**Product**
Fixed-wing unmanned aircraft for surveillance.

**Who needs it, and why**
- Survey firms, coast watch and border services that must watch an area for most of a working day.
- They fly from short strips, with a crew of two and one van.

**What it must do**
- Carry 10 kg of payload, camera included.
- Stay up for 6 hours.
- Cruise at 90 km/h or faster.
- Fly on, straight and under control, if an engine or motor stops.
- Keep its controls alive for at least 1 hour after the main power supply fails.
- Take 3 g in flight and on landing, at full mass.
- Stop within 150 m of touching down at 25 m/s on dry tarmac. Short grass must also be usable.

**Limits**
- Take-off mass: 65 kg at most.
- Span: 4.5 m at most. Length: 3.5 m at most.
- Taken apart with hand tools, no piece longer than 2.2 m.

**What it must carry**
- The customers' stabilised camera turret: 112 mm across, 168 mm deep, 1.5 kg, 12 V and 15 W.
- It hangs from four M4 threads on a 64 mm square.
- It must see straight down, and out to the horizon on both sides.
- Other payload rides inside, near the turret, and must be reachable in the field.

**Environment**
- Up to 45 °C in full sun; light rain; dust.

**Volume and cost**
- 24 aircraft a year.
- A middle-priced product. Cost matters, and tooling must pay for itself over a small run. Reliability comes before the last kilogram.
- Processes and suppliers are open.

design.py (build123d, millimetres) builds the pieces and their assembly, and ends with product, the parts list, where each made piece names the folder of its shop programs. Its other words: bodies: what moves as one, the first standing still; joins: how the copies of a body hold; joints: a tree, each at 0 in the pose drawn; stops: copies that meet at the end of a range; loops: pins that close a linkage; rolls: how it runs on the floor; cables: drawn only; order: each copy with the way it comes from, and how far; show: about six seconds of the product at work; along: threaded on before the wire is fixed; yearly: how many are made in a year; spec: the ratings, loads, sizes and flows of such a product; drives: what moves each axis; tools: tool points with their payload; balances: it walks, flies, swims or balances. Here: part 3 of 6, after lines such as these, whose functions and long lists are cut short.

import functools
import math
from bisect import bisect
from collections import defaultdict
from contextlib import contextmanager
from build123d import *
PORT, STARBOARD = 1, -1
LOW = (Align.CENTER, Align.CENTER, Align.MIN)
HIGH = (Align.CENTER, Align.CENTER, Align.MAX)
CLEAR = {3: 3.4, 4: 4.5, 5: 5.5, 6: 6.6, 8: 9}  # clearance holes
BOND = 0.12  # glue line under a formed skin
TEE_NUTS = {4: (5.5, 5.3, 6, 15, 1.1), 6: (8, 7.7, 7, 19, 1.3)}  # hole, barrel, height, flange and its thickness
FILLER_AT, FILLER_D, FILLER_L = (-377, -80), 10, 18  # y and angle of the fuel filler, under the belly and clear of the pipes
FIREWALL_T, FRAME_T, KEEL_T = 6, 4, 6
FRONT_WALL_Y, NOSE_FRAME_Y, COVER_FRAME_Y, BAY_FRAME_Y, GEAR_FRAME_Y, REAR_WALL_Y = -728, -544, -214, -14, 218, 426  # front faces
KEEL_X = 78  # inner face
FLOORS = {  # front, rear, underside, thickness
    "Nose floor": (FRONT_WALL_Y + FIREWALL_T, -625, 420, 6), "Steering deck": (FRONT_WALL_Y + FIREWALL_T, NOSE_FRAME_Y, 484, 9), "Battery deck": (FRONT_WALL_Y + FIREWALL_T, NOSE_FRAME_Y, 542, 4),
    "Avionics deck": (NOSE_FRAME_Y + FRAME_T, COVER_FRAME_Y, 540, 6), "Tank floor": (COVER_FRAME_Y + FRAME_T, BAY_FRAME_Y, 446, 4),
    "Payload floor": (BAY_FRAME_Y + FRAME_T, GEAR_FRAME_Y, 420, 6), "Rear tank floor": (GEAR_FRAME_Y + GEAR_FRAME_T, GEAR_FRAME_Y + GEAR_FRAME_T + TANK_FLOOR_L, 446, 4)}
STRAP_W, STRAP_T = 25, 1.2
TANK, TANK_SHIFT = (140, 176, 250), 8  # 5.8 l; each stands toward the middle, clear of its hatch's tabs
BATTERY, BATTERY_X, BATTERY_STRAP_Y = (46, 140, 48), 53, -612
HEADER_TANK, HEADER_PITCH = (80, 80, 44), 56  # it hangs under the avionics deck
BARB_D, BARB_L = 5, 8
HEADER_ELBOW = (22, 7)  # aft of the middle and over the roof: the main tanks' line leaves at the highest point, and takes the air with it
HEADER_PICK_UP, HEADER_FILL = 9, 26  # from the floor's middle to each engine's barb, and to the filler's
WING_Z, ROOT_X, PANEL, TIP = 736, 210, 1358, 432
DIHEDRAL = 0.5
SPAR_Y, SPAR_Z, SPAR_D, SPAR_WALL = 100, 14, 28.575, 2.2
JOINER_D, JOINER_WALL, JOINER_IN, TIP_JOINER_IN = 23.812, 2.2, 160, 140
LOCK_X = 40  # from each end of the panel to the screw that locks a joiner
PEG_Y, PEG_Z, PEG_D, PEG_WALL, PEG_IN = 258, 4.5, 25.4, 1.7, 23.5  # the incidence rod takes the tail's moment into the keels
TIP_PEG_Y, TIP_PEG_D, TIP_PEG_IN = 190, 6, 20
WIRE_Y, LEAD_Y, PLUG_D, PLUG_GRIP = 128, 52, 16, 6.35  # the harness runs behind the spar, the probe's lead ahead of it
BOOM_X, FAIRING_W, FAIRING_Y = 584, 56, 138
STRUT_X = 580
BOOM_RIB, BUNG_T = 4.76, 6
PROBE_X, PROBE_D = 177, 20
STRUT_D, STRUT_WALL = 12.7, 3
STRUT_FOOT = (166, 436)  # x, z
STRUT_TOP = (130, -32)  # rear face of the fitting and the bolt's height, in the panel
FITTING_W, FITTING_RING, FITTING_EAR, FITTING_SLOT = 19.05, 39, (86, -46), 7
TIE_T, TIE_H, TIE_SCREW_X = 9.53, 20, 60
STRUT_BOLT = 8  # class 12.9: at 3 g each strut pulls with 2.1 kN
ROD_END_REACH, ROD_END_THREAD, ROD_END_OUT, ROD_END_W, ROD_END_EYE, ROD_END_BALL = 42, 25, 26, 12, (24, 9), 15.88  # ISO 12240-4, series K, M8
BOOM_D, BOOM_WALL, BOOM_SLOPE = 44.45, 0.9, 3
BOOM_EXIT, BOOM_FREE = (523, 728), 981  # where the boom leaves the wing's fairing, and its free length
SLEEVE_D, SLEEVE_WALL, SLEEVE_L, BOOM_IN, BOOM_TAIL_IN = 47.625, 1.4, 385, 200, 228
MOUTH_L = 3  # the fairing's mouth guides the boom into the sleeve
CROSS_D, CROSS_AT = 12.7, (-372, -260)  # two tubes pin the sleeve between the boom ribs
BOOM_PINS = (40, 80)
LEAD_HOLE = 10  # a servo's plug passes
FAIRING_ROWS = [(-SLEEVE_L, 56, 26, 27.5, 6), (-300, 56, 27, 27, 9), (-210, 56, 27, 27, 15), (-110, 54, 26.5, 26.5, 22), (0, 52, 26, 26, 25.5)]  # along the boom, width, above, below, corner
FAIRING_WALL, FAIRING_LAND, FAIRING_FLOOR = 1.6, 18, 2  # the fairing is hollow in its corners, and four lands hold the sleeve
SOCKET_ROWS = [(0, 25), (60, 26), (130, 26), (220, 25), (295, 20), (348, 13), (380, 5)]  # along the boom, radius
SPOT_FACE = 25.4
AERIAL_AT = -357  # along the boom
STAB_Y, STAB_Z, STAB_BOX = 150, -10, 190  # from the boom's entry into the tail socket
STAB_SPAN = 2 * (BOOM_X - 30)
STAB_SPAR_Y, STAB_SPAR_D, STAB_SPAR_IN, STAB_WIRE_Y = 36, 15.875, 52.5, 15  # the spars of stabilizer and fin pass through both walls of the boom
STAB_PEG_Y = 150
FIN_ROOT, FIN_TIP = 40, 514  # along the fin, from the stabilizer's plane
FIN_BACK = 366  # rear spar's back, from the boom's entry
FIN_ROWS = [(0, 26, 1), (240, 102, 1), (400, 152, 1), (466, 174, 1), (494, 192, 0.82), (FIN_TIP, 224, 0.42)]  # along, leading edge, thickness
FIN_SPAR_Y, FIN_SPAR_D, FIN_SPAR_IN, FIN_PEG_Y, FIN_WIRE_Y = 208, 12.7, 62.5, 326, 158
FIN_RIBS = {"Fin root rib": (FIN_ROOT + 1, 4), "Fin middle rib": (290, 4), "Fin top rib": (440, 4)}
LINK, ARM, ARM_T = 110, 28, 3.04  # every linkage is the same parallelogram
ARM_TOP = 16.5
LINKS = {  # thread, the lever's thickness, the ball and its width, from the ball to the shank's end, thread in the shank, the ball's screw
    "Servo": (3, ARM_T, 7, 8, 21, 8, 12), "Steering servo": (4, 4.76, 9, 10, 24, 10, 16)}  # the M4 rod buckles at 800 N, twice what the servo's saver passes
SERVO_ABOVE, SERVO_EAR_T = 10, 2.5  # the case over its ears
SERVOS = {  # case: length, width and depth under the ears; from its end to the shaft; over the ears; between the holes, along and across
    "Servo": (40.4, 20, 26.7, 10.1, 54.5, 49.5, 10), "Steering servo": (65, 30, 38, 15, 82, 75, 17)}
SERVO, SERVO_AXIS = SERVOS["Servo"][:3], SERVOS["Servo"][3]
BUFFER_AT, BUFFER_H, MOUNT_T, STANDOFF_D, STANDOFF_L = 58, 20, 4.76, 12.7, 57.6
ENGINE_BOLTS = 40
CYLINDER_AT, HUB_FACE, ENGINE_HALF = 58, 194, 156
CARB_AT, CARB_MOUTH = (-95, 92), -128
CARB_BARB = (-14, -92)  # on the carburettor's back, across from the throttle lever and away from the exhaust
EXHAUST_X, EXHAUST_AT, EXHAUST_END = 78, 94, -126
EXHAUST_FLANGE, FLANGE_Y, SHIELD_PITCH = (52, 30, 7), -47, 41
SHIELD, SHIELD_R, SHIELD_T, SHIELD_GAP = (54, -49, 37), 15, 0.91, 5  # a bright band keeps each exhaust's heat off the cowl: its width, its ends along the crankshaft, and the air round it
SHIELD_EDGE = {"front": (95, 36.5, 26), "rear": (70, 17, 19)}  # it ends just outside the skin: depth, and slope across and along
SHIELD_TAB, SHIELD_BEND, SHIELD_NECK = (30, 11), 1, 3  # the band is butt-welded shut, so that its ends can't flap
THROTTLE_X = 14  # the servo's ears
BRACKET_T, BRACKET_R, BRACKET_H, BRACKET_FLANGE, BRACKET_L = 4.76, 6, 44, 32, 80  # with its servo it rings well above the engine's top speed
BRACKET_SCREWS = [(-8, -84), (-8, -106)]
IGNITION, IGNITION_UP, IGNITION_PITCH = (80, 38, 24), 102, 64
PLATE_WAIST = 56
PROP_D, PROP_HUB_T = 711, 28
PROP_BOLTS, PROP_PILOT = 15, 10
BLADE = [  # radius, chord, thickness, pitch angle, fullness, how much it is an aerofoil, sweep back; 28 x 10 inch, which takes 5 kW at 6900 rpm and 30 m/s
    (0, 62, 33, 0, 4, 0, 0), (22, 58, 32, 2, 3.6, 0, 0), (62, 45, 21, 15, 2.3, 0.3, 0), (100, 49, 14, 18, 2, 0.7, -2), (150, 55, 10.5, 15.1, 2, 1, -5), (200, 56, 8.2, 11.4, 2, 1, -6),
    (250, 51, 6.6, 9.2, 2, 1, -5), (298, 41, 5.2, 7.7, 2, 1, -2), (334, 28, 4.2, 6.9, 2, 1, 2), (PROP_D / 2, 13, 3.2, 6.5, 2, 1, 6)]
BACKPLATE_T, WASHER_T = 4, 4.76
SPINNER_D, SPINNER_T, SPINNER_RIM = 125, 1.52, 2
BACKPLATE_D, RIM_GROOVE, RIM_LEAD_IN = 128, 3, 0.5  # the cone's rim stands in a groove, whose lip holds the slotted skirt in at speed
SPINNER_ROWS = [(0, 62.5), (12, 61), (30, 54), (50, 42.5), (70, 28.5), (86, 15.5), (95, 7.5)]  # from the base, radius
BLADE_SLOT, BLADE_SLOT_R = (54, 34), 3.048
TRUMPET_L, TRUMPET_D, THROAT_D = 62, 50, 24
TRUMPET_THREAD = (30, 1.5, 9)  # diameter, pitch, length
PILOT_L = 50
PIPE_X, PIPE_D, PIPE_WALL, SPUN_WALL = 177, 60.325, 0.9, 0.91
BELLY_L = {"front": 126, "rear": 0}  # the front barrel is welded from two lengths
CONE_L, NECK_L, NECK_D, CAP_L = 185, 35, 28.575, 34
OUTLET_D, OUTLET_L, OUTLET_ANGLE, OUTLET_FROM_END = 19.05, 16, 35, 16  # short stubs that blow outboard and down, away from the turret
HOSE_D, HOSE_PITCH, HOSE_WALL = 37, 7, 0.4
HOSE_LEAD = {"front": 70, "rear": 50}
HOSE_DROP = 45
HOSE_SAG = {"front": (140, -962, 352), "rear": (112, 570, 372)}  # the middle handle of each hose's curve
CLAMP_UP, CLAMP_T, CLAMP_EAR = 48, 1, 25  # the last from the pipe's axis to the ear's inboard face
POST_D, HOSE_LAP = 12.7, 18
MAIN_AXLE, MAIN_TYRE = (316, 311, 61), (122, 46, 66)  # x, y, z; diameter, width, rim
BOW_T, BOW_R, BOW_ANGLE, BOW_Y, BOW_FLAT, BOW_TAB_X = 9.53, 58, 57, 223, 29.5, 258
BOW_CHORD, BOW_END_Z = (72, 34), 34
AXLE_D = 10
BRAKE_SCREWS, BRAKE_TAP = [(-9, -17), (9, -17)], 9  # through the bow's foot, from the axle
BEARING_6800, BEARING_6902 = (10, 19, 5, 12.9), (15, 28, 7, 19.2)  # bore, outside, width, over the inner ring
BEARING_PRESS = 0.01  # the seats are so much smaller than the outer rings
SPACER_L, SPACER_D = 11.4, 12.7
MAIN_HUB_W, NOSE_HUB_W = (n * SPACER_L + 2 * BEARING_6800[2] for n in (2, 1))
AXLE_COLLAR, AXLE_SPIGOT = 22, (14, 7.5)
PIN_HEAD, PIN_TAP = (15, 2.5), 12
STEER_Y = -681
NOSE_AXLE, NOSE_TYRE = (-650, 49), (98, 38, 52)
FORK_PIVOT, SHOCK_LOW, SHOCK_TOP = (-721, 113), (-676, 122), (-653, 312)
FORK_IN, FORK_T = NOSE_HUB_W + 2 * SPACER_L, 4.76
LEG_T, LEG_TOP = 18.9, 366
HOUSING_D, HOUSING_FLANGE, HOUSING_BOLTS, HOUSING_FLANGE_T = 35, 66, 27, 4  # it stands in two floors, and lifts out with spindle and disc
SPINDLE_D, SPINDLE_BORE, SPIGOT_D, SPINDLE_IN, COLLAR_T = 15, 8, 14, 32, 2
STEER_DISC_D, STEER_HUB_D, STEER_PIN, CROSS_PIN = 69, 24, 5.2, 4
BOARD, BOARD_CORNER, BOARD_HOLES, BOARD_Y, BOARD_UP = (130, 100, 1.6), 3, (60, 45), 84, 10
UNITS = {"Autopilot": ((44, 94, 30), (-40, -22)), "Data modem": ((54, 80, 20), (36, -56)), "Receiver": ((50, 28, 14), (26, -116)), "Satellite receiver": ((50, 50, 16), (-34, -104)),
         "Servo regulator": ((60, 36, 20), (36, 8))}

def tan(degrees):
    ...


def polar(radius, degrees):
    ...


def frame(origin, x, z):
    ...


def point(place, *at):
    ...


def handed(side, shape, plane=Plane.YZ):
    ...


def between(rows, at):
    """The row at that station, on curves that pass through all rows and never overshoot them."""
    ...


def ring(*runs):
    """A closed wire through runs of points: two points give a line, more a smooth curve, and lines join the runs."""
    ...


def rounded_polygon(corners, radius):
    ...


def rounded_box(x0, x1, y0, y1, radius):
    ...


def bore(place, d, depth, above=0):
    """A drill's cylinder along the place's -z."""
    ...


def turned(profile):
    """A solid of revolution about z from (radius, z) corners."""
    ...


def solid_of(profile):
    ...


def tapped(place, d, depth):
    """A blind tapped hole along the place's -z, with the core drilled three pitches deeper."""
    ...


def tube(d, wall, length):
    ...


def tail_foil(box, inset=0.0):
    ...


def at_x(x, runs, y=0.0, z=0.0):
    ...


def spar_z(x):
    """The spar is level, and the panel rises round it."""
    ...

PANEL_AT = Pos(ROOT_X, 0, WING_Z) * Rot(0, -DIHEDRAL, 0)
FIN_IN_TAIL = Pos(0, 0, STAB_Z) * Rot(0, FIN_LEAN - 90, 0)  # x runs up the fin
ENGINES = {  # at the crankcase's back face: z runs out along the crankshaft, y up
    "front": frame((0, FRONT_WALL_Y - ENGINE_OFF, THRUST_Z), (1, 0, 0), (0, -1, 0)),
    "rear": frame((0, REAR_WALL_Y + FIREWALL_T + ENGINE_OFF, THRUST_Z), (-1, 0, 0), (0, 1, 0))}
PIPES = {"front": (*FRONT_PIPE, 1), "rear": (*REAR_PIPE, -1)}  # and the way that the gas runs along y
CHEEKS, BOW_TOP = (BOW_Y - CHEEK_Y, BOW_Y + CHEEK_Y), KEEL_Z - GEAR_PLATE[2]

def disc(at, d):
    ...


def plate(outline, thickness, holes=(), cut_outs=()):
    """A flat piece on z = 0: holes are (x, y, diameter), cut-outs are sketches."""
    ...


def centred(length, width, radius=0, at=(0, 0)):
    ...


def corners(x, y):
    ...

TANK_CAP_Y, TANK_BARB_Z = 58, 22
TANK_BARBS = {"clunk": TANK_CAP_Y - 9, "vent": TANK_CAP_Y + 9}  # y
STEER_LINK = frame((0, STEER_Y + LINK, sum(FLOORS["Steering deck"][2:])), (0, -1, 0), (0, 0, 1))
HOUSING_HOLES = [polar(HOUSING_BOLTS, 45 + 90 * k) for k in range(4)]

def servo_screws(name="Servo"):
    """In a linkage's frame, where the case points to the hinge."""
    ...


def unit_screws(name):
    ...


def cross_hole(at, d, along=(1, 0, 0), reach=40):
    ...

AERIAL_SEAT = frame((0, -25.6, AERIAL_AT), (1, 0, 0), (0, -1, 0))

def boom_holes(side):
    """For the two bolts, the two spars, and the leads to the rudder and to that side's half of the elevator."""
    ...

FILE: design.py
TUBES = {  # diameter, wall, length, and cross holes as (middle, direction, diameter, through both walls)
    "Main spar": (SPAR_D, SPAR_WALL, PANEL - 1, [*[((0, 0, x - 0.5), (0, 1, 0), CLEAR[5], False) for x in (LOCK_X, PANEL - LOCK_X)], ((0, 0, STRUT_X - 0.6), (1, 0, 0), 5.1, True)]),
    "Wing joiner": (JOINER_D, JOINER_WALL, 2 * (ROOT_X + JOINER_IN), [((0, 0, ROOT_X + JOINER_IN + k * (ROOT_X + LOCK_X)), (0, 1, 0), 5, True) for k in (-1, 1)]),
    "Tip joiner": (JOINER_D, JOINER_WALL, TIP_JOINER_IN + PROBE_X - 7, [((0, 0, TIP_JOINER_IN - LOCK_X), (0, 1, 0), 5, True)]),
    "Incidence rod": (PEG_D, PEG_WALL, 2 * (ROOT_X + PEG_IN), []),
    "Spinner spacer": (9.525, 2, BACKPLATE_T - SPINNER_RIM + SPINNER_ROWS[-1][0] - SPINNER_T - PILOT_L, []),
    "Boom sleeve": (SLEEVE_D, SLEEVE_WALL, SLEEVE_L - MOUTH_L, [*[((0, 0, SLEEVE_L - z), (1, 0, 0), 5.2, True) for z in BOOM_PINS], *[((0, 0, SLEEVE_L + z), (1, 0, 0), CROSS_D + 0.1, True) for z in CROSS_AT],
                                                                ((0, 0, SLEEVE_L + AERIAL_AT), (0, 1, 0), 8, False)]),
    "Cross tube": (CROSS_D, 1.2, round(FAIRING_W + 2 * (BOND + BOOM_RIB), 1), []),
    **{name: (BOOM_D, BOOM_WALL, BOOM_IN + BOOM_FREE + BOOM_TAIL_IN - 0.5, boom_holes(side)) for name, side in (("Boom", PORT), ("Starboard boom", STARBOARD))},
    "Stabilizer spar": (STAB_SPAR_D, 1.2, STAB_SPAN + 2 * STAB_SPAR_IN - 2, []),
    "Fin spar": (FIN_SPAR_D, 1.2, sum(FIN_RIBS["Fin middle rib"]) + 3 - FIN_ROOT + FIN_SPAR_IN, [])}


def make_tube(name):
    d, wall, length, holes = TUBES[name]
    with BuildPart() as piece:
        add(tube(d, wall, length))
        for at, along, hole, through in holes:
            add(cross_hole(Vector(at) - Vector(along) * (0 if through else d / 2), hole, along, d if through else d / 2), mode=Mode.SUBTRACT)
    return piece.part


def fitting_outline():
    """Round the spar, in the panel's y and z."""
    (ear_y, ear_z), (back, bolt_z), z = FITTING_EAR, STRUT_TOP, spar_z(STRUT_X)
    with BuildSketch(mode=Mode.PRIVATE) as outline:
        Polygon((SPAR_Y - 17, z), (ear_y - 11, -14), (ear_y - 11, ear_z - 10), (ear_y + 11, ear_z - 10), (ear_y + 11, bolt_z - 4), (back - 22, bolt_z - 9), (back, bolt_z - 9), (back, -16), (SPAR_Y + 17, z), align=None)
        with Locations((SPAR_Y, z)):
            Circle(FITTING_RING / 2)
        fillet([v for v in outline.vertices() if v.Y < -10], 6)
    return outline.sketch


FITTING_FORK_TOP, FITTING_TAP = STRUT_TOP[1] - 9.3, 15
FITTING_BOLT = frame((*STRUT_TOP, FITTING_W / 2), (0, 0, 1), (1, 0, 0))


def make_strut_fitting():
    with BuildPart() as fitting:
        add(plate(fitting_outline(), FITTING_W, [(SPAR_Y, spar_z(STRUT_X), SPAR_D + 0.2), (*FITTING_EAR, 6.6)]))
        with Locations((FITTING_EAR[0], FITTING_FORK_TOP - 20, FITTING_W / 2)):  # the fork takes a tie-down rope's pin
            Box(120, 40, FITTING_SLOT, mode=Mode.SUBTRACT)
        add(tapped(FITTING_BOLT, STRUT_BOLT, FITTING_TAP), mode=Mode.SUBTRACT)
        add(cross_hole((SPAR_Y, spar_z(STRUT_X), FITTING_W / 2), 5), mode=Mode.SUBTRACT)
    return fitting.part


FITTING_AT = PANEL_AT * Pos(STRUT_X, 0, spar_z(STRUT_X)) * Rot(0, DIHEDRAL, 0) * frame((-FITTING_W / 2, 0, -spar_z(STRUT_X)), (0, 1, 0), (1, 0, 0))
STRUT_EYES = (Vector(STRUT_FOOT[0], GEAR_FRAME_Y - TIE_T - ROD_END_W / 2, STRUT_FOOT[1]), point(FITTING_AT * FITTING_BOLT, 0, 0, ROD_END_W / 2))
STRUT_L = round((STRUT_EYES[1] - STRUT_EYES[0]).length - 2 * ROD_END_OUT)
STRUT_TAP = 20

def make_strut():
    with BuildPart() as strut:
        add(tube(STRUT_D, STRUT_WALL, STRUT_L))
        add([tapped(Pos(0, 0, STRUT_L), STRUT_BOLT, STRUT_TAP), tapped(Rot(180, 0, 0), STRUT_BOLT, STRUT_TAP)], mode=Mode.SUBTRACT)
    return strut.part


def spot_faces(z):
    return [Solid.make_cylinder(6, 10, Plane((k * SPOT_FACE, 0, z), z_dir=(k, 0, 0))) for k in (-1, 1)]


def fairing_loft(rows):
    with BuildPart(mode=Mode.PRIVATE) as body:
        for z, wide, above, below, corner in rows:
            with BuildSketch(Plane.XY.offset(z)):
                add(rounded_box(-wide / 2, wide / 2, -above, below, corner))
        loft(ruled=True)
    return body.part


def fairing_hollow():
    """It is closed at the front, and runs out into the bore ahead of the boom's bolts."""
    rows = [(z, wide - 2 * FAIRING_WALL, *[size - FAIRING_WALL for size in sizes]) for z, wide, *sizes in FAIRING_ROWS[:-1]]
    rows[0] = (rows[0][0] + FAIRING_FLOOR, *rows[0][1:])
    with BuildPart(mode=Mode.PRIVATE) as hollow:
        add(fairing_loft([*rows, (rows[-1][0] + 12, 46, 23, 23, 22)]))
        with PolarLocations(0, 2, angular_range=180):
            Box(2 * FAIRING_W, FAIRING_LAND, SLEEVE_L, align=HIGH, mode=Mode.SUBTRACT)
    return hollow.part


def sleeved(rows):
    """A length of the fairing, in the boom's frame. It is printed in two, so that it doesn't warp; the joint is filled and painted over."""
    with BuildPart(mode=Mode.PRIVATE) as fairing:
        add(fairing_loft(rows))
        add(fairing_hollow(), mode=Mode.SUBTRACT)
        add(solid_of([(SLEEVE_D / 2 + 0.2, -SLEEVE_L - 1), (SLEEVE_D / 2 + 0.2, -MOUTH_L), (BOOM_D / 2 + 0.25, -MOUTH_L), (BOOM_D / 2 + 0.25, 0.5 - MOUTH_L), (BOOM_D / 2 + 2, 0)]), mode=Mode.SUBTRACT)
    return fairing.part


def make_boom_block(side):
    """It fills the notch between the boom ribs, round the sleeve."""
    with BuildPart() as block:
        add(sleeved(FAIRING_ROWS[:3]))
        add([cross_hole((0, 0, z), CROSS_D + 0.5) for z in CROSS_AT], mode=Mode.SUBTRACT)
        if side == STARBOARD:  # the aerial's seat
            add([bore(AERIAL_SEAT, 8, 24), bore(AERIAL_SEAT, 15, 0, 6)], mode=Mode.SUBTRACT)
    return block.part


def make_boom_fairing():
    with BuildPart() as fairing:
        add(sleeved(FAIRING_ROWS[2:]))
        add([cut for z in BOOM_PINS for cut in (cross_hole((0, 0, -z), 5.4), *spot_faces(-z))], mode=Mode.SUBTRACT)
    return fairing.part


SOCKET_ON_BED = Rot(0, -45, 0)
SOCKET_RELIEF = [(BOOM_D / 2 + 0.2, 30), (23.8, 32), (24.2, 60), (24.2, 150), (BOOM_D / 2 + 0.2, 154)]  # the boom is bonded ahead of this and behind it: radius, and along the boom
SOCKET_HOLLOW = [(21.4, BOOM_TAIL_IN), (21, 260), (18, 295), (11, 348), (4, 371), (0, 376)]  # behind the boom
SOCKET_DRAIN = (260, 3)  # along the boom, and its diameter
FIN_POCKETS = [  # under the fin's root rib, pointed so that they print: half the outline, and the depth
    ([(45, 5), (56, 12.5), (74, 17), (100, 19), (137, 19), (178, 17.4), (198, 0)], 34), ([(218, 15.6), (305, 11.8), (319, 0)], 34), ([(333, 10.6), (352, 9.8), (364, 0)], 30)]
STAB_POCKET = ([(48, 14.5), (60, 14.5), (130, 11.8), (143, 0)], 20)  # beside the stabilizer's end rib


def pocket(half, deep):
    """Under z = 0."""
    return Pos(0, 0, -deep) * plate(rounded_polygon(half + [(y, -z) for y, z in half[::-1] if z], 2), deep)


def make_tail_socket(side):
    """It fairs boom, stabilizer and fin into each other, and is bonded to all three. Built in the tail's frame, then turned about the boom as it stands in the printer."""
    boom = Rot(-90 - BOOM_SLOPE, 0, 0)
    stab = frame((STAB_SPAN / 2 - BOOM_X + 0.3, STAB_Y, STAB_Z), (0, 1, 0), (-1, 0, 0))
    fin = lambda s, y: FIN_IN_TAIL * frame((s, y, 0), (0, 1, 0), (1, 0, 0))
    nose = between(FIN_ROWS, FIN_ROOT)[0]
    with BuildPart() as socket:
        with BuildSketch(Plane.XZ):
            with BuildLine():
                Spline(*[(r, z) for z, r in [(-4, 24.9), *SOCKET_ROWS[1:]]])
                Polyline(SOCKET_ROWS[-1][::-1], (0, SOCKET_ROWS[-1][0]), (0, -4), (24.9, -4))
            make_face()
        body = revolve(axis=Axis.Z, mode=Mode.PRIVATE)
        add(boom * body)
        add(FIN_IN_TAIL * Solid.make_loft([at_x(s, tail_foil(FIN_BACK - y), y) for s, y in ((4, nose - 30), (FIN_ROOT - 0.3, nose))], ruled=True))
        add(Solid.make_loft([at_x(x, tail_foil(STAB_BOX + ahead), STAB_Y - ahead, STAB_Z) for x, ahead in ((stab.position.X, 0), (-4, 34))], ruled=True))
        Box(200, 20, 200, align=(Align.CENTER, Align.MAX, Align.CENTER), mode=Mode.SUBTRACT)
        add(boom * turned([(0, -9), (BOOM_D / 2 + 0.2, -9), *SOCKET_RELIEF, (BOOM_D / 2 + 0.2, BOOM_TAIL_IN), *SOCKET_HOLLOW]), mode=Mode.SUBTRACT)
        add(boom * cross_hole((0, BOOM_D / 2, SOCKET_DRAIN[0]), SOCKET_DRAIN[1], (0, 1, 0), 6), mode=Mode.SUBTRACT)
        add([*[fin(FIN_ROOT, 0) * pocket(*row) for row in FIN_POCKETS], stab * pocket(*STAB_POCKET)], mode=Mode.SUBTRACT)
        add([bore(stab * Pos(STAB_SPAR_Y, 0, 0), STAB_SPAR_D + 0.3, STAB_SPAR_IN, 1), bore(stab * Pos(STAB_PEG_Y, 0, 0), TIP_PEG_D + 0.3, 14, 1), bore(stab * Pos(STAB_WIRE_Y, 0, 0), LEAD_HOLE, 26, 1)], mode=Mode.SUBTRACT)
        add([bore(fin(FIN_ROOT, FIN_SPAR_Y), FIN_SPAR_D + 0.3, FIN_SPAR_IN + 0.5), bore(fin(FIN_ROOT, FIN_PEG_Y), TIP_PEG_D + 0.3, 14)], mode=Mode.SUBTRACT)
    with BuildPart() as piece:
        add(socket.part.moved(SOCKET_ON_BED))
    return handed(side, piece.part)


# ======================================================================== Engine mounts, propellers and exhausts
def make_engine_plate():
    with BuildSketch() as outline:
        RectangleRounded(2 * BUFFER_AT + 24, 2 * BUFFER_AT + 24, 12)
        with PolarLocations(PLATE_WAIST + 20, 4):
            RectangleRounded(40, 2 * BUFFER_AT - 28, 12, mode=Mode.SUBTRACT)
        add(rounded_box(-22, 18, CARB_AT[0] - BRACKET_H / 2, 0, 6))
    holes = [(*at, CLEAR[6]) for at in corners(BUFFER_AT, BUFFER_AT) + corners(ENGINE_BOLTS, ENGINE_BOLTS)]
    return plate(outline.sketch, MOUNT_T, holes + [(*at, 4) for at in BRACKET_SCREWS], [centred(84, 44, 14), centred(44, 84, 14)])


def make_engine_standoff():
    with BuildPart() as standoff:
        add(tube(STANDOFF_D, (STANDOFF_D - CLEAR[6]) / 2, STANDOFF_L))
        chamfer(standoff.edges().filter_by(GeomType.CIRCLE).filter_by(lambda edge: edge.radius > 6), 0.5)
    return standoff.part


THROTTLE_LINK = frame((THROTTLE_X, CARB_AT[0], CARB_AT[1] - LINK), (0, 0, 1), (1, 0, 0))
BRACKET_FOOT = -STANDOFF_L - THROTTLE_LINK.position.Z
SERVO_SCREWS = servo_screws()
BRACKET_HOLES = [(x - THROTTLE_X, CARB_AT[0] - y) for x, y in BRACKET_SCREWS]


def servo_window():
    return centred(SERVO[0] + 0.6, SERVO[1] + 0.6, 0, (SERVO[0] / 2 - SERVO_AXIS, 0))


def make_throttle_bracket():
    """In the linkage's frame, under the servo's ears."""
    with BuildPart() as bracket:
        with BuildSketch(Plane.XZ) as side:
            add(rounded_polygon([(BRACKET_FOOT + x, -z) for x, z in ((0, 0), (BRACKET_L, 0), (BRACKET_L, BRACKET_T), (BRACKET_T, BRACKET_T), (BRACKET_T, BRACKET_FLANGE), (0, BRACKET_FLANGE))], 0))
            for inset, radius in ((0, BRACKET_R + BRACKET_T), (BRACKET_T, BRACKET_R)):
                fillet(side.vertices().sort_by_distance((BRACKET_FOOT + inset, -inset, 0))[0], radius)
        extrude(amount=BRACKET_H / 2, both=True)
        with BuildSketch():
            add(servo_window())
            with Locations(*SERVO_SCREWS):
                Circle(CLEAR[3] / 2)
        extrude(amount=-BRACKET_T, mode=Mode.SUBTRACT)
        add([cross_hole((BRACKET_FOOT, y, z), CLEAR[4], reach=5) for z, y in BRACKET_HOLES], mode=Mode.SUBTRACT)
    return bracket.part


SHIELD_SCREWS = [(k * SHIELD_PITCH / 2, 0) for k in (-1, 1)]


def shield_seat(k):
    """Under the exhaust flange on the engine's + or - x side: z runs up, y along the crankshaft."""
    return frame((k * EXHAUST_X, FLANGE_Y, EXHAUST_AT), (-1, 0, 0), (0, 1, 0))


def shield_hand(end, side):
    return -side * PIPES[end][3]


def make_shield(end, side):
    """It hangs on two tabs, and the cowl's air leaves along both its faces."""
    (wide, back, ahead), (deep, sideways_, along), (tab, reach), t = SHIELD, SHIELD_EDGE[end], SHIELD_TAB, SHIELD_T
    with BuildPart() as shield:
        with BuildSketch(Plane.XY.offset(-SHIELD_NECK)):
            add(rounded_box(-wide / 2, wide / 2, back, ahead, SHIELD_R))
            add(rounded_box(t - wide / 2, wide / 2 - t, back + t, ahead - t, SHIELD_R - t), mode=Mode.SUBTRACT)
        extrude(amount=-2 * deep)
        split(bisect_by=Plane((0, 0, -deep), z_dir=(-tan(sideways_), -tan(along), 1)))
        with BuildSketch(Plane.XZ) as tabs:
            add(rounded_polygon([(wide / 2 - x, -z) for x, z in ((0, SHIELD_NECK), (0, 0), (reach, 0), (reach, t), (t, t), (t, SHIELD_NECK))], 0))
            for inset, radius in ((0, SHIELD_BEND + t), (t, SHIELD_BEND)):
                fillet(tabs.vertices().sort_by_distance((wide / 2 - inset, -inset, 0))[0], radius)
            mirror(about=Plane.YZ)
        extrude(amount=tab / 2, both=True)
        add([bore(Pos(*at), CLEAR[4], t) for at in SHIELD_SCREWS], mode=Mode.SUBTRACT)
    return handed(shield_hand(end, side), shield.part)


TRUMPET_BODY, TRUMPET_RELIEF = 34, (27.6, 3)  # the relief behind the thread: diameter, width
TRUMPET_OUTSIDE = [(TRUMPET_BODY / 2, 42), (TRUMPET_D / 2, TRUMPET_L - 2), 26]  # the bell's arcs: from, to, radius
TRUMPET_INSIDE = [(THROAT_D / 2, 34), (TRUMPET_D / 2 - 1.5, TRUMPET_L), 42]


def make_trumpet():
    """The carburettor's intake; its origin is the shoulder behind its thread."""
    (d, _, long), (relief, wide) = TRUMPET_THREAD, TRUMPET_RELIEF
    with BuildPart() as trumpet:
        with BuildSketch(Plane.XZ):
            with BuildLine():
                Polyline(TRUMPET_INSIDE[0], (THROAT_D / 2, -long), (d / 2 - 1, -long), (d / 2, 1 - long), (d / 2, -wide), (relief / 2, -wide), (relief / 2, 0), (TRUMPET_BODY / 2, 0), TRUMPET_OUTSIDE[0])
                RadiusArc(*TRUMPET_OUTSIDE)
                Polyline(TRUMPET_OUTSIDE[1], (TRUMPET_D / 2, TRUMPET_L), TRUMPET_INSIDE[1])
                RadiusArc(*TRUMPET_INSIDE)
            make_face()
        revolve(axis=Axis.Z)
    return trumpet.part


def blade_section(radius, hand):
    """A section across the blade on +x; the leading edge is toward -y on the tractor, and thrust is toward +z."""
    chord, thick, pitch, full, foil, sweep = between(BLADE, abs(radius))
    points = []
    for k in range(24):
        c, s = polar(1, 15 * k if radius > 0 else 180 - 15 * k)
        reach = (abs(c) ** full + abs(s) ** full) ** (-1 / full)
        u, v = reach * c, reach * s
        y, z = u * chord / 2, thick * (v / 2 * (1 - 0.5 * foil * u) + 0.3 * foil * (0.5 - u * u))
        y, z = y * polar(1, pitch)[0] + z * polar(1, pitch)[1], z * polar(1, pitch)[0] - y * polar(1, pitch)[1]
        points.append(Vector(radius, (y + sweep) * math.copysign(1, radius), PROP_HUB_T / 2 + z * hand))
    return ring(points[:13], points[12:] + points[:1])


PROP_HOLES = [polar(PROP_BOLTS, 60 * k) for k in range(6)]


def make_propeller(end):
    """The pusher is the tractor's mirror image."""
    with BuildPart() as propeller:
        add(Solid.make_loft([blade_section(r, 1 if end == "front" else -1) for r in [PROP_D * (k / 37 - 0.5) for k in range(38)]]))
        Box(2 * PROP_D, 200, PROP_HUB_T, align=LOW, mode=Mode.INTERSECT)
        Hole((PROP_PILOT + 0.1) / 2)
        with Locations(*PROP_HOLES):
            Hole(5.2 / 2)
    return propeller.part


SPINNER_SEAT = SPINNER_D / 2 + 0.15


BACKPLATE_WINDOW, BACKPLATE_WINDOWS = 22, [polar(44, 45 * k) for k in range(8)]  # for lightness


def make_backplate():
    floor, inside = BACKPLATE_T - SPINNER_RIM, SPINNER_SEAT - RIM_GROOVE
    with BuildPart() as backplate:
        Cylinder(BACKPLATE_D / 2, BACKPLATE_T, align=LOW)
        add(turned([(inside, BACKPLATE_T), (inside, floor), (SPINNER_SEAT, floor), (SPINNER_SEAT, BACKPLATE_T - RIM_LEAD_IN), (SPINNER_SEAT + RIM_LEAD_IN, BACKPLATE_T)]), mode=Mode.SUBTRACT)
        Hole((PROP_PILOT + 0.1) / 2)
        with Locations(*PROP_HOLES):
            Hole(CLEAR[5] / 2)
        with Locations(*BACKPLATE_WINDOWS):
            Hole(BACKPLATE_WINDOW / 2)
    return backplate.part


def make_prop_washer():
    return plate(disc((0, 0), 44), WASHER_T, [(0, 0, PROP_PILOT + 0.3), *[(*at, CLEAR[5]) for at in PROP_HOLES]])


def spun_profile(outside, wall):
    """The mandrel's line under an outside that runs from the flat end's rim to the mouth, as (radius, z)."""
    inside = []
    for k, (r, z) in enumerate(outside):
        legs = [(Vector(b) - Vector(a)).normalized() for a, b in zip([(0, outside[0][1]), *outside][k:k + 2], outside[k:k + 2])]
        n = sum((Vector(-leg.Y, leg.X) for leg in legs), Vector()).normalized()
        step = wall / n.dot(Vector(-legs[0].Y, legs[0].X))
        inside.append((r + n.X * step, z + n.Y * step))
    inside[-1] = (outside[-1][0] - wall, outside[-1][1])
    return inside


def spun(outside, wall, hole, smooth=True):
    """A spun cup with its flat end on z = 0 and its mouth up."""
    inside = spun_profile(outside, wall)
    runs = [outside, inside[::-1]] if smooth else [[p] for p in outside + inside[::-1]]
    with BuildPart(mode=Mode.PRIVATE) as cup:
        with BuildSketch(Plane.XZ):
            add(Face(ring(*runs, [(hole / 2, wall)], [(hole / 2, 0)])))
        revolve(axis=Axis.Z)
    return cup.part


SPINNER_H = SPINNER_ROWS[-1][0]
SPINNER_LINE = [(between(SPINNER_ROWS, SPINNER_H - z)[0], z) for z in [SPINNER_H * k / 40 for k in range(41)]]


def make_spinner():
    with BuildPart() as spinner:
        add(spun(SPINNER_LINE, SPINNER_T, CLEAR[5]))
        with BuildSketch(Plane.YZ):
            add(rounded_box(-BLADE_SLOT[0] / 2, BLADE_SLOT[0] / 2, SPINNER_H - BLADE_SLOT[1], SPINNER_H + 10, BLADE_SLOT_R))
        extrude(amount=SPINNER_D, both=True, mode=Mode.SUBTRACT)
    return spinner.part


CONE_LINE = [(NECK_D / 2 - 2, 0), (NECK_D / 2 - 0.6, 0.6), (NECK_D / 2, 2), (NECK_D / 2, NECK_L), (PIPE_D / 2, CONE_L - 6), (PIPE_D / 2, CONE_L)]
CAP_LINE = [(10 + (PIPE_D / 2 - 10) * polar(1, 90 * k / 8)[1], CAP_L * (1 - polar(1, 90 * k / 8)[0])) for k in range(9)]
CONE_MOUTH = 23


def make_pipe_cone():
    with BuildPart() as cone:
        add(spun(CONE_LINE, SPUN_WALL, CONE_MOUTH, smooth=False))
    return cone.part


def make_pipe_cap():
    with BuildPart() as cap:
        add(spun(CAP_LINE, SPUN_WALL, 0))
    return cap.part


BARREL_L = {end: PIPES[end][2] - BELLY_L[end] for end in PIPES}


def make_pipe_belly():
    with BuildPart() as belly:
        add(tube(PIPE_D, PIPE_WALL, BELLY_L["front"]))
    return belly.part


def make_pipe_barrel(end):
    length = BARREL_L[end]
    with BuildPart() as barrel:
        add(tube(PIPE_D, PIPE_WALL, length))
        add(cross_hole((PIPE_D / 2, 0, length - OUTLET_FROM_END), OUTLET_D, reach=12), mode=Mode.SUBTRACT)
    return barrel.part


def make_pipe_outlet():
    with BuildPart() as outlet:
        add(tube(OUTLET_D, PIPE_WALL, OUTLET_L))
    return outlet.part


CLAMP_EAR_X = PIPE_X - CLAMP_EAR
POST_L = round(CLAMP_EAR_X - KEEL_X - KEEL_T, 2)
POST_TAP = 12


def make_pipe_post():
    with BuildPart() as post:
        Cylinder(POST_D / 2, POST_L, align=LOW)
        chamfer(post.edges().filter_by(GeomType.CIRCLE), 0.5)
        add([tapped(Pos(0, 0, POST_L), 5, POST_TAP), tapped(Rot(180, 0, 0), 5, POST_TAP)], mode=Mode.SUBTRACT)
    return post.part


# ======================================================================== Landing gear
BOW_BEND = (BOW_FLAT, BOW_TOP - BOW_T - BOW_R)  # centre of the upper bend: x, z
BOW_LEG = (BOW_TAB_X - BOW_R - BOW_FLAT) / polar(1, BOW_ANGLE)[0]
BOW_KNEE = (BOW_TAB_X - BOW_R, BOW_BEND[1] - BOW_LEG * polar(1, BOW_ANGLE)[1])  # centre of the lower bend
BOW_SWEEP = MAIN_AXLE[1] - BOW_Y
BOW_LEG_AT = Pos(BOW_BEND[0], BOW_Y, BOW_BEND[1]) * Rot(0, BOW_ANGLE, 0) * Pos(0, 0, BOW_R)  # on the port leg's inner face: x runs down it
BRAKE_HOLES = [(BOW_SWEEP + x, MAIN_AXLE[2] + y) for x, y in BRAKE_SCREWS]


def leg_edge(along, k):
    """The y of the leg's front or rear edge."""
    return BOW_SWEEP * along / BOW_LEG + k * (BOW_CHORD[0] + (BOW_CHORD[1] - BOW_CHORD[0]) * along / BOW_LEG) / 2


def make_main_bow():
    """One plate, bent four times; its legs taper and sweep aft."""
    (wide, narrow), (c, s) = BOW_CHORD, polar(1, BOW_ANGLE)
    with BuildPart() as bow:
        with BuildSketch(Plane.XY.offset(BOW_TOP - BOW_T)):
            add(rounded_box(0, BOW_FLAT, -wide / 2, wide / 2, 0))
        extrude(amount=BOW_T)
        revolve(bow.faces().sort_by(Axis.X)[-1], Axis((BOW_BEND[0], 0, BOW_BEND[1]), (0, 1, 0)), BOW_ANGLE)
        with BuildSketch(Plane((BOW_BEND[0] + BOW_R * s, 0, BOW_BEND[1] + BOW_R * c), x_dir=(c, 0, -s), z_dir=(s, 0, c))):
            add(rounded_polygon([(0, -wide / 2), (BOW_LEG, BOW_SWEEP - narrow / 2), (BOW_LEG, BOW_SWEEP + narrow / 2), (0, wide / 2)], 0))
        extrude(amount=BOW_T)
        with BuildSketch(Plane((BOW_TAB_X, BOW_SWEEP, BOW_KNEE[1]), x_dir=(1, 0, 0), z_dir=(0, 0, 1))) as foot:
            Rectangle(BOW_T, narrow, align=(Align.MIN, Align.CENTER))
        revolve(foot.sketch, Axis((BOW_KNEE[0], 0, BOW_KNEE[1]), (0, -1, 0)), 90 - BOW_ANGLE)
        extrude(foot.sketch, amount=BOW_END_Z - BOW_KNEE[1])
        fillet(bow.edges().filter_by(Axis.X).group_by(Axis.Z)[0], 6)
        add(cross_hole((BOW_TAB_X, BOW_SWEEP, MAIN_AXLE[2]), AXLE_SPIGOT[0], reach=12), mode=Mode.SUBTRACT)
        add([cross_hole((BOW_TAB_X, *at), CLEAR[4], reach=12) for at in BRAKE_HOLES], mode=Mode.SUBTRACT)
        mirror(about=Plane.YZ)
    return bow.part


AXLE_REACH = MAIN_AXLE[0] - MAIN_HUB_W / 2 - BOW_TAB_X - BOW_T  # from the bow to the inner bearing
AXLE_END = AXLE_REACH + MAIN_HUB_W - 0.2
AXLE_PROFILE = [(AXLE_SPIGOT[0] / 2 - 0.55, -AXLE_SPIGOT[1]), (AXLE_SPIGOT[0] / 2 - 0.05, 0.5 - AXLE_SPIGOT[1]), (AXLE_SPIGOT[0] / 2 - 0.05, 0), (AXLE_COLLAR / 2, 0), (AXLE_COLLAR / 2, AXLE_REACH - 12),
                (SPACER_D / 2, AXLE_REACH - 2), (SPACER_D / 2, AXLE_REACH), (AXLE_D / 2 - 0.005, AXLE_REACH), (AXLE_D / 2 - 0.005, AXLE_END - 0.5), (AXLE_D / 2 - 0.505, AXLE_END)]


def make_main_axle():
    with BuildPart() as axle:
        add(solid_of(AXLE_PROFILE))
        add([tapped(Pos(0, 0, AXLE_END), 5, PIN_TAP), tapped(Pos(0, 0, -AXLE_SPIGOT[1]) * Rot(180, 0, 0), 6, 20)], mode=Mode.SUBTRACT)
    return axle.part


def make_wheel_spacer():
    with BuildPart() as spacer:
        add(tube(SPACER_D, (SPACER_D - AXLE_D - 0.1) / 2, SPACER_L))
    return spacer.part


PIN_L = FORK_IN + 2 * FORK_T - 0.1
PIN_PROFILE = [(PIN_HEAD[0] / 2 - 0.5, -PIN_HEAD[1]), (PIN_HEAD[0] / 2, 0.5 - PIN_HEAD[1]), (PIN_HEAD[0] / 2, 0), (AXLE_D / 2 - 0.01, 0), (AXLE_D / 2 - 0.01, PIN_L - 0.5), (AXLE_D / 2 - 0.51, PIN_L)]


def make_fork_pin():
    with BuildPart() as pin:
        add(solid_of(PIN_PROFILE))
        add(tapped(Pos(0, 0, PIN_L), 5, PIN_TAP), mode=Mode.SUBTRACT)
    return pin.part


FORK_EYES = (FORK_PIVOT, SHOCK_LOW, NOSE_AXLE)


def make_fork_plate():
    """In the aircraft's y and z, about its pivot."""
    outline = rounded_polygon([(-21, -3), (6, 17), (46, 27), (64, 6), (52, -16), (91, -66), (69, -86), (22, -22)], 9)
    return plate(outline, FORK_T, [(y - FORK_PIVOT[0], z - FORK_PIVOT[1], AXLE_D + 0.1) for y, z in FORK_EYES])


LEG_PIN = 16  # from the top to the cross pin
LEG_PIVOT_D, LEG_LUG_D = 12, 6.1
LEG_PIVOT, LEG_LUG = [(y - STEER_Y, z - LEG_TOP) for y, z in (FORK_PIVOT, SHOCK_TOP)]


def leg_outline():
    """About the top of the steering axis: x runs aft, y up."""
    (px, py), (lx, ly) = LEG_PIVOT, LEG_LUG
    return rounded_polygon([(-14, 0), (-14, -44), (px - 14.5, py - 13), (px + 11, py - 13), (9, ly - 24), (lx + 8, ly - 7), (lx + 8, ly + 7), (14, ly + 18), (14, 0)], 7)


def make_nose_leg():
    with BuildPart() as leg:
        add(plate(leg_outline(), LEG_T, [(*LEG_PIVOT, LEG_PIVOT_D), (*LEG_LUG, LEG_LUG_D), (0, -LEG_PIN, CROSS_PIN)]))
        add(frame((0, 0, LEG_T / 2), (1, 0, 0), (0, 1, 0)) * turned([(0, 0), (0, -SPINDLE_IN - 2 - 0.3 * SPIGOT_D), (SPIGOT_D / 2, -SPINDLE_IN - 2), (SPIGOT_D / 2, 0)]), mode=Mode.SUBTRACT)
    return leg.part


HOUSING_SEAT = STEER_LINK.position.Z - LEG_TOP - COLLAR_T  # the flange's face, on the steering deck
HOUSING_L, DISC_H = HOUSING_SEAT + HOUSING_FLANGE_T, ARM_TOP - HOUSING_FLANGE_T
SPINDLE_TOP = COLLAR_T + HOUSING_L + DISC_H
SPINDLE_PINS = (-LEG_PIN, COLLAR_T + HOUSING_L + STEER_PIN)
SPINDLE_PROFILE = [(SPIGOT_D / 2 - 0.51, -SPINDLE_IN), (SPIGOT_D / 2 - 0.01, 0.5 - SPINDLE_IN), (SPIGOT_D / 2 - 0.01, 0), (BEARING_6902[3] / 2 - 0.1, 0), (BEARING_6902[3] / 2 - 0.1, COLLAR_T),
                   (SPINDLE_D / 2 + 0.002, COLLAR_T), (SPINDLE_D / 2 + 0.002, SPINDLE_TOP - 0.5), (SPINDLE_D / 2 - 0.498, SPINDLE_TOP)]


def make_steering_spindle():
    with BuildPart() as spindle:
        add(solid_of(SPINDLE_PROFILE))
        Hole(SPINDLE_BORE / 2)
        add([cross_hole((0, 0, z), CROSS_PIN) for z in SPINDLE_PINS], mode=Mode.SUBTRACT)
    return spindle.part


HOUSING_BORE = 25
HOUSING_PROFILE = [(HOUSING_D / 2 - 1, 0), (HOUSING_D / 2, 1), (HOUSING_D / 2, HOUSING_SEAT), (HOUSING_FLANGE / 2, HOUSING_SEAT), (HOUSING_FLANGE / 2, HOUSING_L)]
HOUSING_SEAT_R = (BEARING_6902[1] - BEARING_PRESS) / 2
HOUSING_POCKET = [(HOUSING_SEAT_R + 0.4, 0), (HOUSING_SEAT_R, 0.4), (HOUSING_SEAT_R, BEARING_6902[2]), (HOUSING_BORE / 2, BEARING_6902[2])]


def make_steering_housing():
    with BuildPart() as housing:
        add(turned([*HOUSING_PROFILE, *[(r, HOUSING_L - z) for r, z in HOUSING_POCKET], *HOUSING_POCKET[::-1]]))
        add([bore(Pos(x, y, HOUSING_L), CLEAR[4], HOUSING_FLANGE_T) for x, y in HOUSING_HOLES], mode=Mode.SUBTRACT)
    return housing.part


DISC_THREAD, DISC_T = LINKS["Steering servo"][:2]
DISC_PROFILE = [(BEARING_6902[3] / 2, 0), (BEARING_6902[3] / 2, 1), (STEER_HUB_D / 2, 1), (STEER_HUB_D / 2, DISC_H - DISC_T), (STEER_DISC_D / 2, DISC_H - DISC_T), (STEER_DISC_D / 2, DISC_H)]
DISC_HOLE = 9  # the housing's screws go in and out through these


def make_steering_disc():
    with BuildPart() as steering:
        add(solid_of(DISC_PROFILE))
        Hole((SPINDLE_D + 0.02) / 2)
        add([cross_hole((0, 0, STEER_PIN), CROSS_PIN), bore(Pos(-ARM, 0, DISC_H), DISC_THREAD, DISC_T), *[bore(Pos(*at, DISC_H), DISC_HOLE, DISC_T) for at in HOUSING_HOLES]], mode=Mode.SUBTRACT)
    return steering.part


def make_boom_bung():
    """It carries the plug in a boom's front end."""
    return plate(disc((0, 0), BOOM_D - 2 * BOOM_WALL - 0.3), BUNG_T, [(0, 0, PLUG_D + 0.2)])


# ======================================================================== Bought parts
SOCKET_SCREW = {3: (5.5, 2.5), 4: (7, 3), 5: (8.5, 4), 6: (10, 5), 8: (13, 6)}  # ISO 4762: head, key
BUTTON_SCREW = {3: (5.7, 1.65, 2), 4: (7.6, 2.2, 2.5), 5: (9.5, 2.75, 3)}  # ISO 7380: head, its height, key
THIN_NUTS = {"Switch nut": (6, 0.75, 10, 3), "Jam nut": (STRUT_BOLT, 1.25, 13, 4), "Filler nut": (FILLER_D, 1, 16, 5), "Steering jam nut": (4, 0.7, 7, 2.2)}  # ISO 4035: thread, pitch, across flats, height
LOCK_NUT = {4: (7, 3.2, 5), 5: (8, 4.7, 6.2), 6: (10, 5.2, 7)}  # ISO 10511: across flats, hexagon, over all
DOWELS = {"Leg pin": (CROSS_PIN, 18), "Steering pin": (CROSS_PIN, 24), "Fitting pin": (5, 36), "Tip peg": (TIP_PEG_D, 28), "Tail peg": (TIP_PEG_D, 20)}  # ISO 2338
PUSHROD_L = {kind: LINK - 2 * (reach - thread) for kind, (*_, reach, thread, _) in LINKS.items()}
WASHERS = {4: (4.3, 12, 1), 5: (5.3, 15, 1), 6: (6.4, 18, 1.6)}  # ISO 7093


def hexagon(across, z, height):
    with BuildPart(mode=Mode.PRIVATE) as prism:
        with BuildSketch(Plane.XY.offset(z)):
            RegularPolygon(across / 2, 6, major_radius=False)
        extrude(amount=height)
    return prism.part


def make_screw(d, length, button=False):
    head, high, key = BUTTON_SCREW[d] if button else (SOCKET_SCREW[d][0], d, SOCKET_SCREW[d][1])
    top = [(head / 2, 0.15 * high), (0.45 * head, 0.4 * high), (0.33 * head, 0.8 * high), (0.2 * head, high)] if button else [(head / 2, 0.9 * high), (0.45 * head, high)]
    with BuildPart() as screw:
        add(solid_of([(0.38 * d, -length), (d / 2, 0.12 * d - length), (d / 2, 0), (head / 2, 0), *top]))
        add(hexagon(key, 0.45 * high, high), mode=Mode.SUBTRACT)
    return screw.part


def make_tapping_screw():
    with BuildPart() as screw:
        add(solid_of([(0.3, -9.5), (1.45, -7.2), (1.45, 0), (2.75, 0), (2.75, 1.4), (1.8, 2.4)]))
        with Locations((0, 0, 2.4), Pos(0, 0, 2.4) * Rot(0, 0, 90)):
            Box(3, 0.7, 2.6, mode=Mode.SUBTRACT)
    return screw.part


def make_lock_nut(d):
    across, high, over_all = LOCK_NUT[d]
    with BuildPart() as nut:
        add(hexagon(across, 0, high))
        add(solid_of([(0.47 * across, high), (0.4 * across, over_all)]))
        Hole(d / 2)
    return nut.part


def make_ring(inside, outside, height):
    with BuildPart() as piece:
        add(tube(outside, (outside - inside) / 2, height))
    return piece.part


def make_bearing_ring(size, inner):
    hole, outside, wide, over = size
    return make_ring(hole, over, wide) if inner else make_ring(over + 0.1, outside, wide)


def make_pin(d, length):
    with BuildPart() as pin:
        Cylinder(d / 2, length, align=LOW)
        chamfer(pin.edges().filter_by(GeomType.CIRCLE), 0.1 * d)
    return pin.part


def make_pushrod(kind):
    with BuildPart() as rod:
        Cylinder(LINKS[kind][0] / 2, PUSHROD_L[kind], align=HIGH)
    return rod.part


def make_tee_nut(d):
    """Its prongs are left off"""
    _, barrel, high, flange, thick = TEE_NUTS[d]
    with BuildPart() as nut:
        add(turned([(d / 2, thick), (flange / 2, thick), (flange / 2, 0), (barrel / 2, 0), (barrel / 2, thick - high), (d / 2, thick - high)]))
    return nut.part


def make_grommet(size, seat, wall):
    """About the wall's face."""
    hole, flange, barb, thick = size
    lip = lambda d: [(hole / 2, thick), (d / 2 - 1, thick), (d / 2, 0), (seat / 2, 0)]
    with BuildPart() as grommet:
        add(turned(lip(flange) + [(r, -wall - z) for r, z in lip(barb)[::-1]]))
    return grommet.part


def make_flanged_bush():
    with BuildPart() as bush:
        add(turned([(AXLE_D / 2 + 0.02, 1), (9, 1), (9, 0), (6, 0), (6, -5.2), (5.7, -6), (AXLE_D / 2 + 0.02, -6)]))
    return bush.part


def make_buffer(d, height, thread, depth, stud=0):
    with BuildPart() as buffer:
        add(solid_of([(d / 2 - 0.3, 0), (d / 2 - 0.3, 2), (d / 2, 2), (d / 2, height - 2), (d / 2 - 0.3, height - 2), (d / 2 - 0.3, height)]))
        add(bore(Pos(0, 0, height), thread, depth), mode=Mode.SUBTRACT)
        if stud:
            add(bore(Location(), thread, stud))
        else:
            add(bore(Rot(180, 0, 0), thread, depth), mode=Mode.SUBTRACT)
    return buffer.part


def make_board_standoff():
    with BuildPart() as standoff:
        add(hexagon(5.5, 0, BOARD_UP))
        Hole(3 / 2)
    return standoff.part

# ---- Engine: z runs out along the crankshaft, y up
PLUG_SEAT = frame((ENGINE_HALF - 18, 8, CYLINDER_AT), (0, 0, -1), (*polar(1, 78), 0))
ENGINE_THREADS = [(6, (x, y, 0), (x, y, 15)) for x, y in corners(ENGINE_BOLTS, ENGINE_BOLTS)]
FLANGE_THREADS = [(4, *[tuple(point(shield_seat(k), *at, z)) for z in (0, EXHAUST_FLANGE[2])]) for k in (-1, 1) for at in SHIELD_SCREWS]
CARB_BODY = (44, 32, 36)
CARB_BACK = CARB_AT[1] - CARB_BODY[2] / 2


def make_engine():
    with BuildPart() as engine:
        add(solid_of([(36, 0), (42, 6), (42, 108), (30, 120), (30, 128), (44, 128), (44, 160), (26, 166), (19, 180)]))  # crankcase, generator and nose
        with BuildSketch():
            with Locations(Rot(0, 0, 45), Rot(0, 0, -45)):
                SlotCenterToCenter(2 * math.hypot(ENGINE_BOLTS, ENGINE_BOLTS), 16)
        extrude(amount=18)
        with BuildPart(mode=Mode.PRIVATE) as cylinder:
            with BuildSketch(Plane.YZ.offset(30)):
                with Locations((0, CYLINDER_AT)):
                    Circle(30)
            extrude(amount=84)
            for k in range(8):  # fins round the barrel
                with BuildSketch(Plane.YZ.offset(54 + 7.4 * k)):
                    add(centred(76, 80, 14, (0, CYLINDER_AT)))
                extrude(amount=2.2)
            with BuildSketch(Plane.YZ.offset(112)):
                add(centred(80, 86, 6, (0, CYLINDER_AT)))
            extrude(amount=ENGINE_HALF - 112)
            with Locations(*[(ENGINE_HALF, 8.6 * k, CYLINDER_AT) for k in range(-4, 5)]):  # fins on the head
                Box(54, 5.6, 100, mode=Mode.SUBTRACT)
            add(bore(PLUG_SEAT, 30, 0, 60), mode=Mode.SUBTRACT)
            add(PLUG_SEAT * hexagon(14, -2, 10))
            add(bore(PLUG_SEAT, 9, 0, 30))
            with BuildSketch(Plane(shield_seat(1))):  # exhaust port and its flange
                RectangleRounded(NECK_D + 2, NECK_D + 2, 8)
            extrude(amount=30)
            add(shield_seat(1) * plate(centred(*EXHAUST_FLANGE[:2], 6), EXHAUST_FLANGE[2], [(*at, 4) for at in SHIELD_SCREWS]))
            with Locations(frame((EXHAUST_X, EXHAUST_END, EXHAUST_AT), (1, 0, 0), (0, 1, 0))):
                Cylinder(NECK_D / 2, -34 - EXHAUST_END, align=LOW)
                Cylinder(NECK_D / 2 - 2, -44 - EXHAUST_END, align=LOW, mode=Mode.SUBTRACT)
        add([cylinder.part, mirror(cylinder.part, Plane.YZ, mode=Mode.PRIVATE)])
        with Locations((0, -57, CARB_AT[1] - 8)):  # reed block and carburettor
            Box(40, 44, 44)
        with Locations((0, CARB_AT[0] + 3, CARB_AT[1])):
            Box(*CARB_BODY)
        add(bore(Pos(*CARB_BARB, CARB_BACK), BARB_D, BARB_L))
        with Locations(frame((0, CARB_MOUTH, CARB_AT[1]), (1, 0, 0), (0, 1, 0))):
            Cylinder(18, 24, align=LOW)
            Cylinder(TRUMPET_THREAD[0] / 2, TRUMPET_THREAD[2] + 2, align=LOW, mode=Mode.SUBTRACT)
            Cylinder(THROAT_D / 2, 22, align=LOW, mode=Mode.SUBTRACT)
        add(bore(Pos(0, 0, 180), 20.1, 40), mode=Mode.SUBTRACT)
        add(cross_hole((10, *CARB_AT), 6.1, reach=20), mode=Mode.SUBTRACT)
        add([bore(Pos(*at) * Rot(180, 0, 0), d, 15) for d, at, _ in ENGINE_THREADS], mode=Mode.SUBTRACT)
    return engine.part


def make_crank_hub():
    """About the hub's face."""
    with BuildPart() as hub:
        add(solid_of([(10, 141 - HUB_FACE), (10, 180.2 - HUB_FACE), (22, 180.2 - HUB_FACE), (22, 0), (PROP_PILOT / 2, 0), (PROP_PILOT / 2, PILOT_L - 0.5), (PROP_PILOT / 2 - 0.5, PILOT_L)]))
        add([bore(Pos(*at), 5, 14) for at in PROP_HOLES] + [bore(Pos(0, 0, PILOT_L), 5, 16)], mode=Mode.SUBTRACT)
    return hub.part


def lever(shaft, start, kind="Servo"):
    """A lever in a linkage's frame, on a shaft that rises from start."""
    d, thick = LINKS[kind][:2]
    with BuildPart() as piece:
        with BuildSketch(Plane.XY.offset(ARM_TOP - thick)):
            SlotCenterPoint((0, -ARM / 2), (0, 0), 3 * d)
            with Locations((0, -ARM)):
                Circle(d / 2, mode=Mode.SUBTRACT)
        extrude(amount=thick)
        add(bore(Pos(0, 0, ARM_TOP), shaft, ARM_TOP - start))
    return piece.part


def make_throttle_lever():
    return lever(6, -THROTTLE_X - 9.9)


def make_plug_cap():
    with BuildPart() as cap:
        add(solid_of([(9.5, 8), (9.5, 16), (8, 18), (8, 46), (5, 50)]))
        add(cross_hole((18, 0, 41), 11, reach=18))
        add(bore(Pos(0, 0, 31), 8.7, 24), mode=Mode.SUBTRACT)  # it stretches over the plug
    return cap.part


def boxed(size, screws, d, depth, radius=4):
    """A unit's case on z = 0, with holes from its underside."""
    with BuildPart() as case:
        with BuildSketch():
            RectangleRounded(*size[:2], radius)
        extrude(amount=size[2])
        chamfer(case.faces().sort_by(Axis.Z)[-1].edges(), 1.5)
        for at in screws:
            add(bore(Pos(*at) * Rot(180, 0, 0), d, depth), mode=Mode.SUBTRACT)
    return case.part


CASES = {  # size, and the M4 holes under each unit
    "Header tank": (HEADER_TANK, [(k * HEADER_PITCH / 2, 0) for k in (-1, 1)]),
    **{name: (size, [(x - at[0], y - at[1]) for x, y in unit_screws(name)]) for name, (size, at) in UNITS.items()}}
CASE_TAP = 9


def make_case(name):
    return boxed(*CASES[name], 4, CASE_TAP)


HEADER_BARBS = {"front": (0, HEADER_PICK_UP), "rear": (0, -HEADER_PICK_UP), "filler": (HEADER_FILL, 0)}


def make_header_tank():
    """About its roof: z runs down, y ahead."""
    aft, over = HEADER_ELBOW
    with BuildPart() as tank:
        add(make_case("Header tank"))
        add([bore(Pos(*at, HEADER_TANK[2]), BARB_D, 0, BARB_L) for at in HEADER_BARBS.values()])
        add([bore(Pos(0, -aft, 0), 2 * BARB_D, over + BARB_D), bore(frame((0, -aft, -over), (1, 0, 0), (0, 1, 0)), BARB_D, BARB_D + BARB_L)])
    return tank.part


IGNITION_SCREWS = [(k * IGNITION_PITCH / 2, 0) for k in (-1, 1)]


def make_ignition_module():
    return boxed(IGNITION, IGNITION_SCREWS, CLEAR[4], IGNITION[2])


def make_battery():
    return boxed(BATTERY, [], 0, 0)


def make_tank():
    with BuildPart() as tank:
        Box(*TANK, align=LOW)
        fillet(tank.edges(), 14)
        add(bore(Pos(0, TANK_CAP_Y, TANK[2]), 38, 0, 14))
        add([bore(Pos(0, y, TANK[2] + TANK_BARB_Z), BARB_D, BARB_L) for y in TANK_BARBS.values()])
    return tank.part


def make_strap(wide, high, radius):
    """Round what stands on a floor, and under that floor."""
    with BuildPart() as strap:
        for out, mode in ((STRAP_T, Mode.ADD), (0, Mode.SUBTRACT)):
            with BuildSketch(Plane.XZ) as loop:
                add(rounded_box(-wide / 2 - out, wide / 2 + out, -FLOORS["Tank floor"][3] - out, high + out, 0))
                fillet(loop.vertices().group_by(Axis.Y)[-1], radius + out)
            extrude(amount=STRAP_W / 2, both=True, mode=mode)
    return strap.part


# ---- Exhaust fittings
def pipe_place(end):
    """At the port pipe's mouth: z runs with the gas, y up."""
    y, z, _, flow = PIPES[end]
    return frame((PIPE_X, y, z), (-flow, 0, 0), (0, flow, 0))


def hose_path(end):
    """From the cylinder's stub down and round to the port pipe's mouth."""
    stub, mouth = point(ENGINES[end], 0, EXHAUST_END, EXHAUST_AT) + Vector(EXHAUST_X, 0, 0), pipe_place(end)
    return Edge.make_bezier(stub, stub - Vector(0, 0, HOSE_DROP), HOSE_SAG[end], point(mouth, 0, 0, -HOSE_LEAD[end]), mouth.position)


def make_hose(end, side):
    path = hose_path(end)
    count = 2 * round(path.length / HOSE_PITCH)
    rows = [(path.position_at(0) - path.tangent_at(0) * HOSE_LAP, path.tangent_at(0), NECK_D / 2)]
    rows += [(path.position_at(k / count), path.tangent_at(k / count), HOSE_D / 2 - HOSE_WALL if k % 2 else NECK_D / 2 + 1.2 * (0 < k < count)) for k in range(count + 1)]
    rows.append((path.position_at(1) + path.tangent_at(1) * HOSE_LAP, path.tangent_at(1), NECK_D / 2))
    section = lambda at, along, radius: Edge.make_circle(radius, Plane(at, x_dir=Vector(1, 0, 0) - along * along.X, z_dir=along))
    outside, inside = ([section(at, along, radius + wall) for at, along, radius in rows] for wall in (HOSE_WALL, 0))
    faces = [Face.make_surface_from_curves(a, b) for circles in (outside, inside) for a, b in zip(circles, circles[1:])]
    hose = Solid(Shell(faces + [Face(Wire([outside[k]]), [Wire([inside[k]])]) for k in (0, -1)]))
    return hose if side == PORT else hose.mirror(Plane.YZ)


def make_hose_clip():
    inside = NECK_D / 2 + HOSE_WALL
    with BuildPart() as clip:
        add(Pos(0, 0, -4.5) * tube(2 * inside + 1.4, 0.7, 9))
        add(cross_hole((0, inside + 3.6, 0), 6.6, reach=9))
    return clip.part


def make_pipe_clamp():
    """A P-clip: its ear rises from the +x side."""
    with BuildPart() as clamp:
        with BuildSketch():
            Circle(PIPE_D / 2 + CLAMP_T)
            add(rounded_box(CLAMP_EAR - 2 * CLAMP_T, CLAMP_EAR, 0, CLAMP_UP + 8, 0))
            Circle(PIPE_D / 2, mode=Mode.SUBTRACT)
        extrude(amount=7, both=True)
        add(cross_hole((CLAMP_EAR, CLAMP_UP, 0), CLEAR[5]), mode=Mode.SUBTRACT)
    return clamp.part


# ---- Servos, links and hinges
def make_servo(name):
    """In a linkage's frame."""
    long, wide, below, shaft, ears = SERVOS[name][:5]
    with BuildPart() as case:
        with BuildSketch(Plane.XY.offset(-below)):
            add(centred(long, wide, 1, (long / 2 - shaft, 0)))
        extrude(amount=SERVO_ABOVE + below)
        with BuildSketch():
            add(centred(ears, wide, 1.6, (long / 2 - shaft, 0)))
            with Locations(*servo_screws(name)):
                Circle(4.4 / 2, mode=Mode.SUBTRACT)
        extrude(amount=SERVO_EAR_T)
        add(bore(Pos(0, 0, SERVO_ABOVE), 13, 0, 1.6))
        add(bore(Pos(0, 0, SERVO_ABOVE + 1.6), 6, 8), mode=Mode.SUBTRACT)
    return case.part


def make_servo_arm():
    return lever(5.9, SERVO_ABOVE - 6.3)


def make_steering_arm():
    with BuildPart() as arm:
        add(lever(5.9, SERVO_ABOVE - 6.3, "Steering servo"))
        add(solid_of([(10, ARM_TOP), (10, ARM_TOP + 9), (9, ARM_TOP + 10)]))  # the saver's cam and spring
    return arm.part
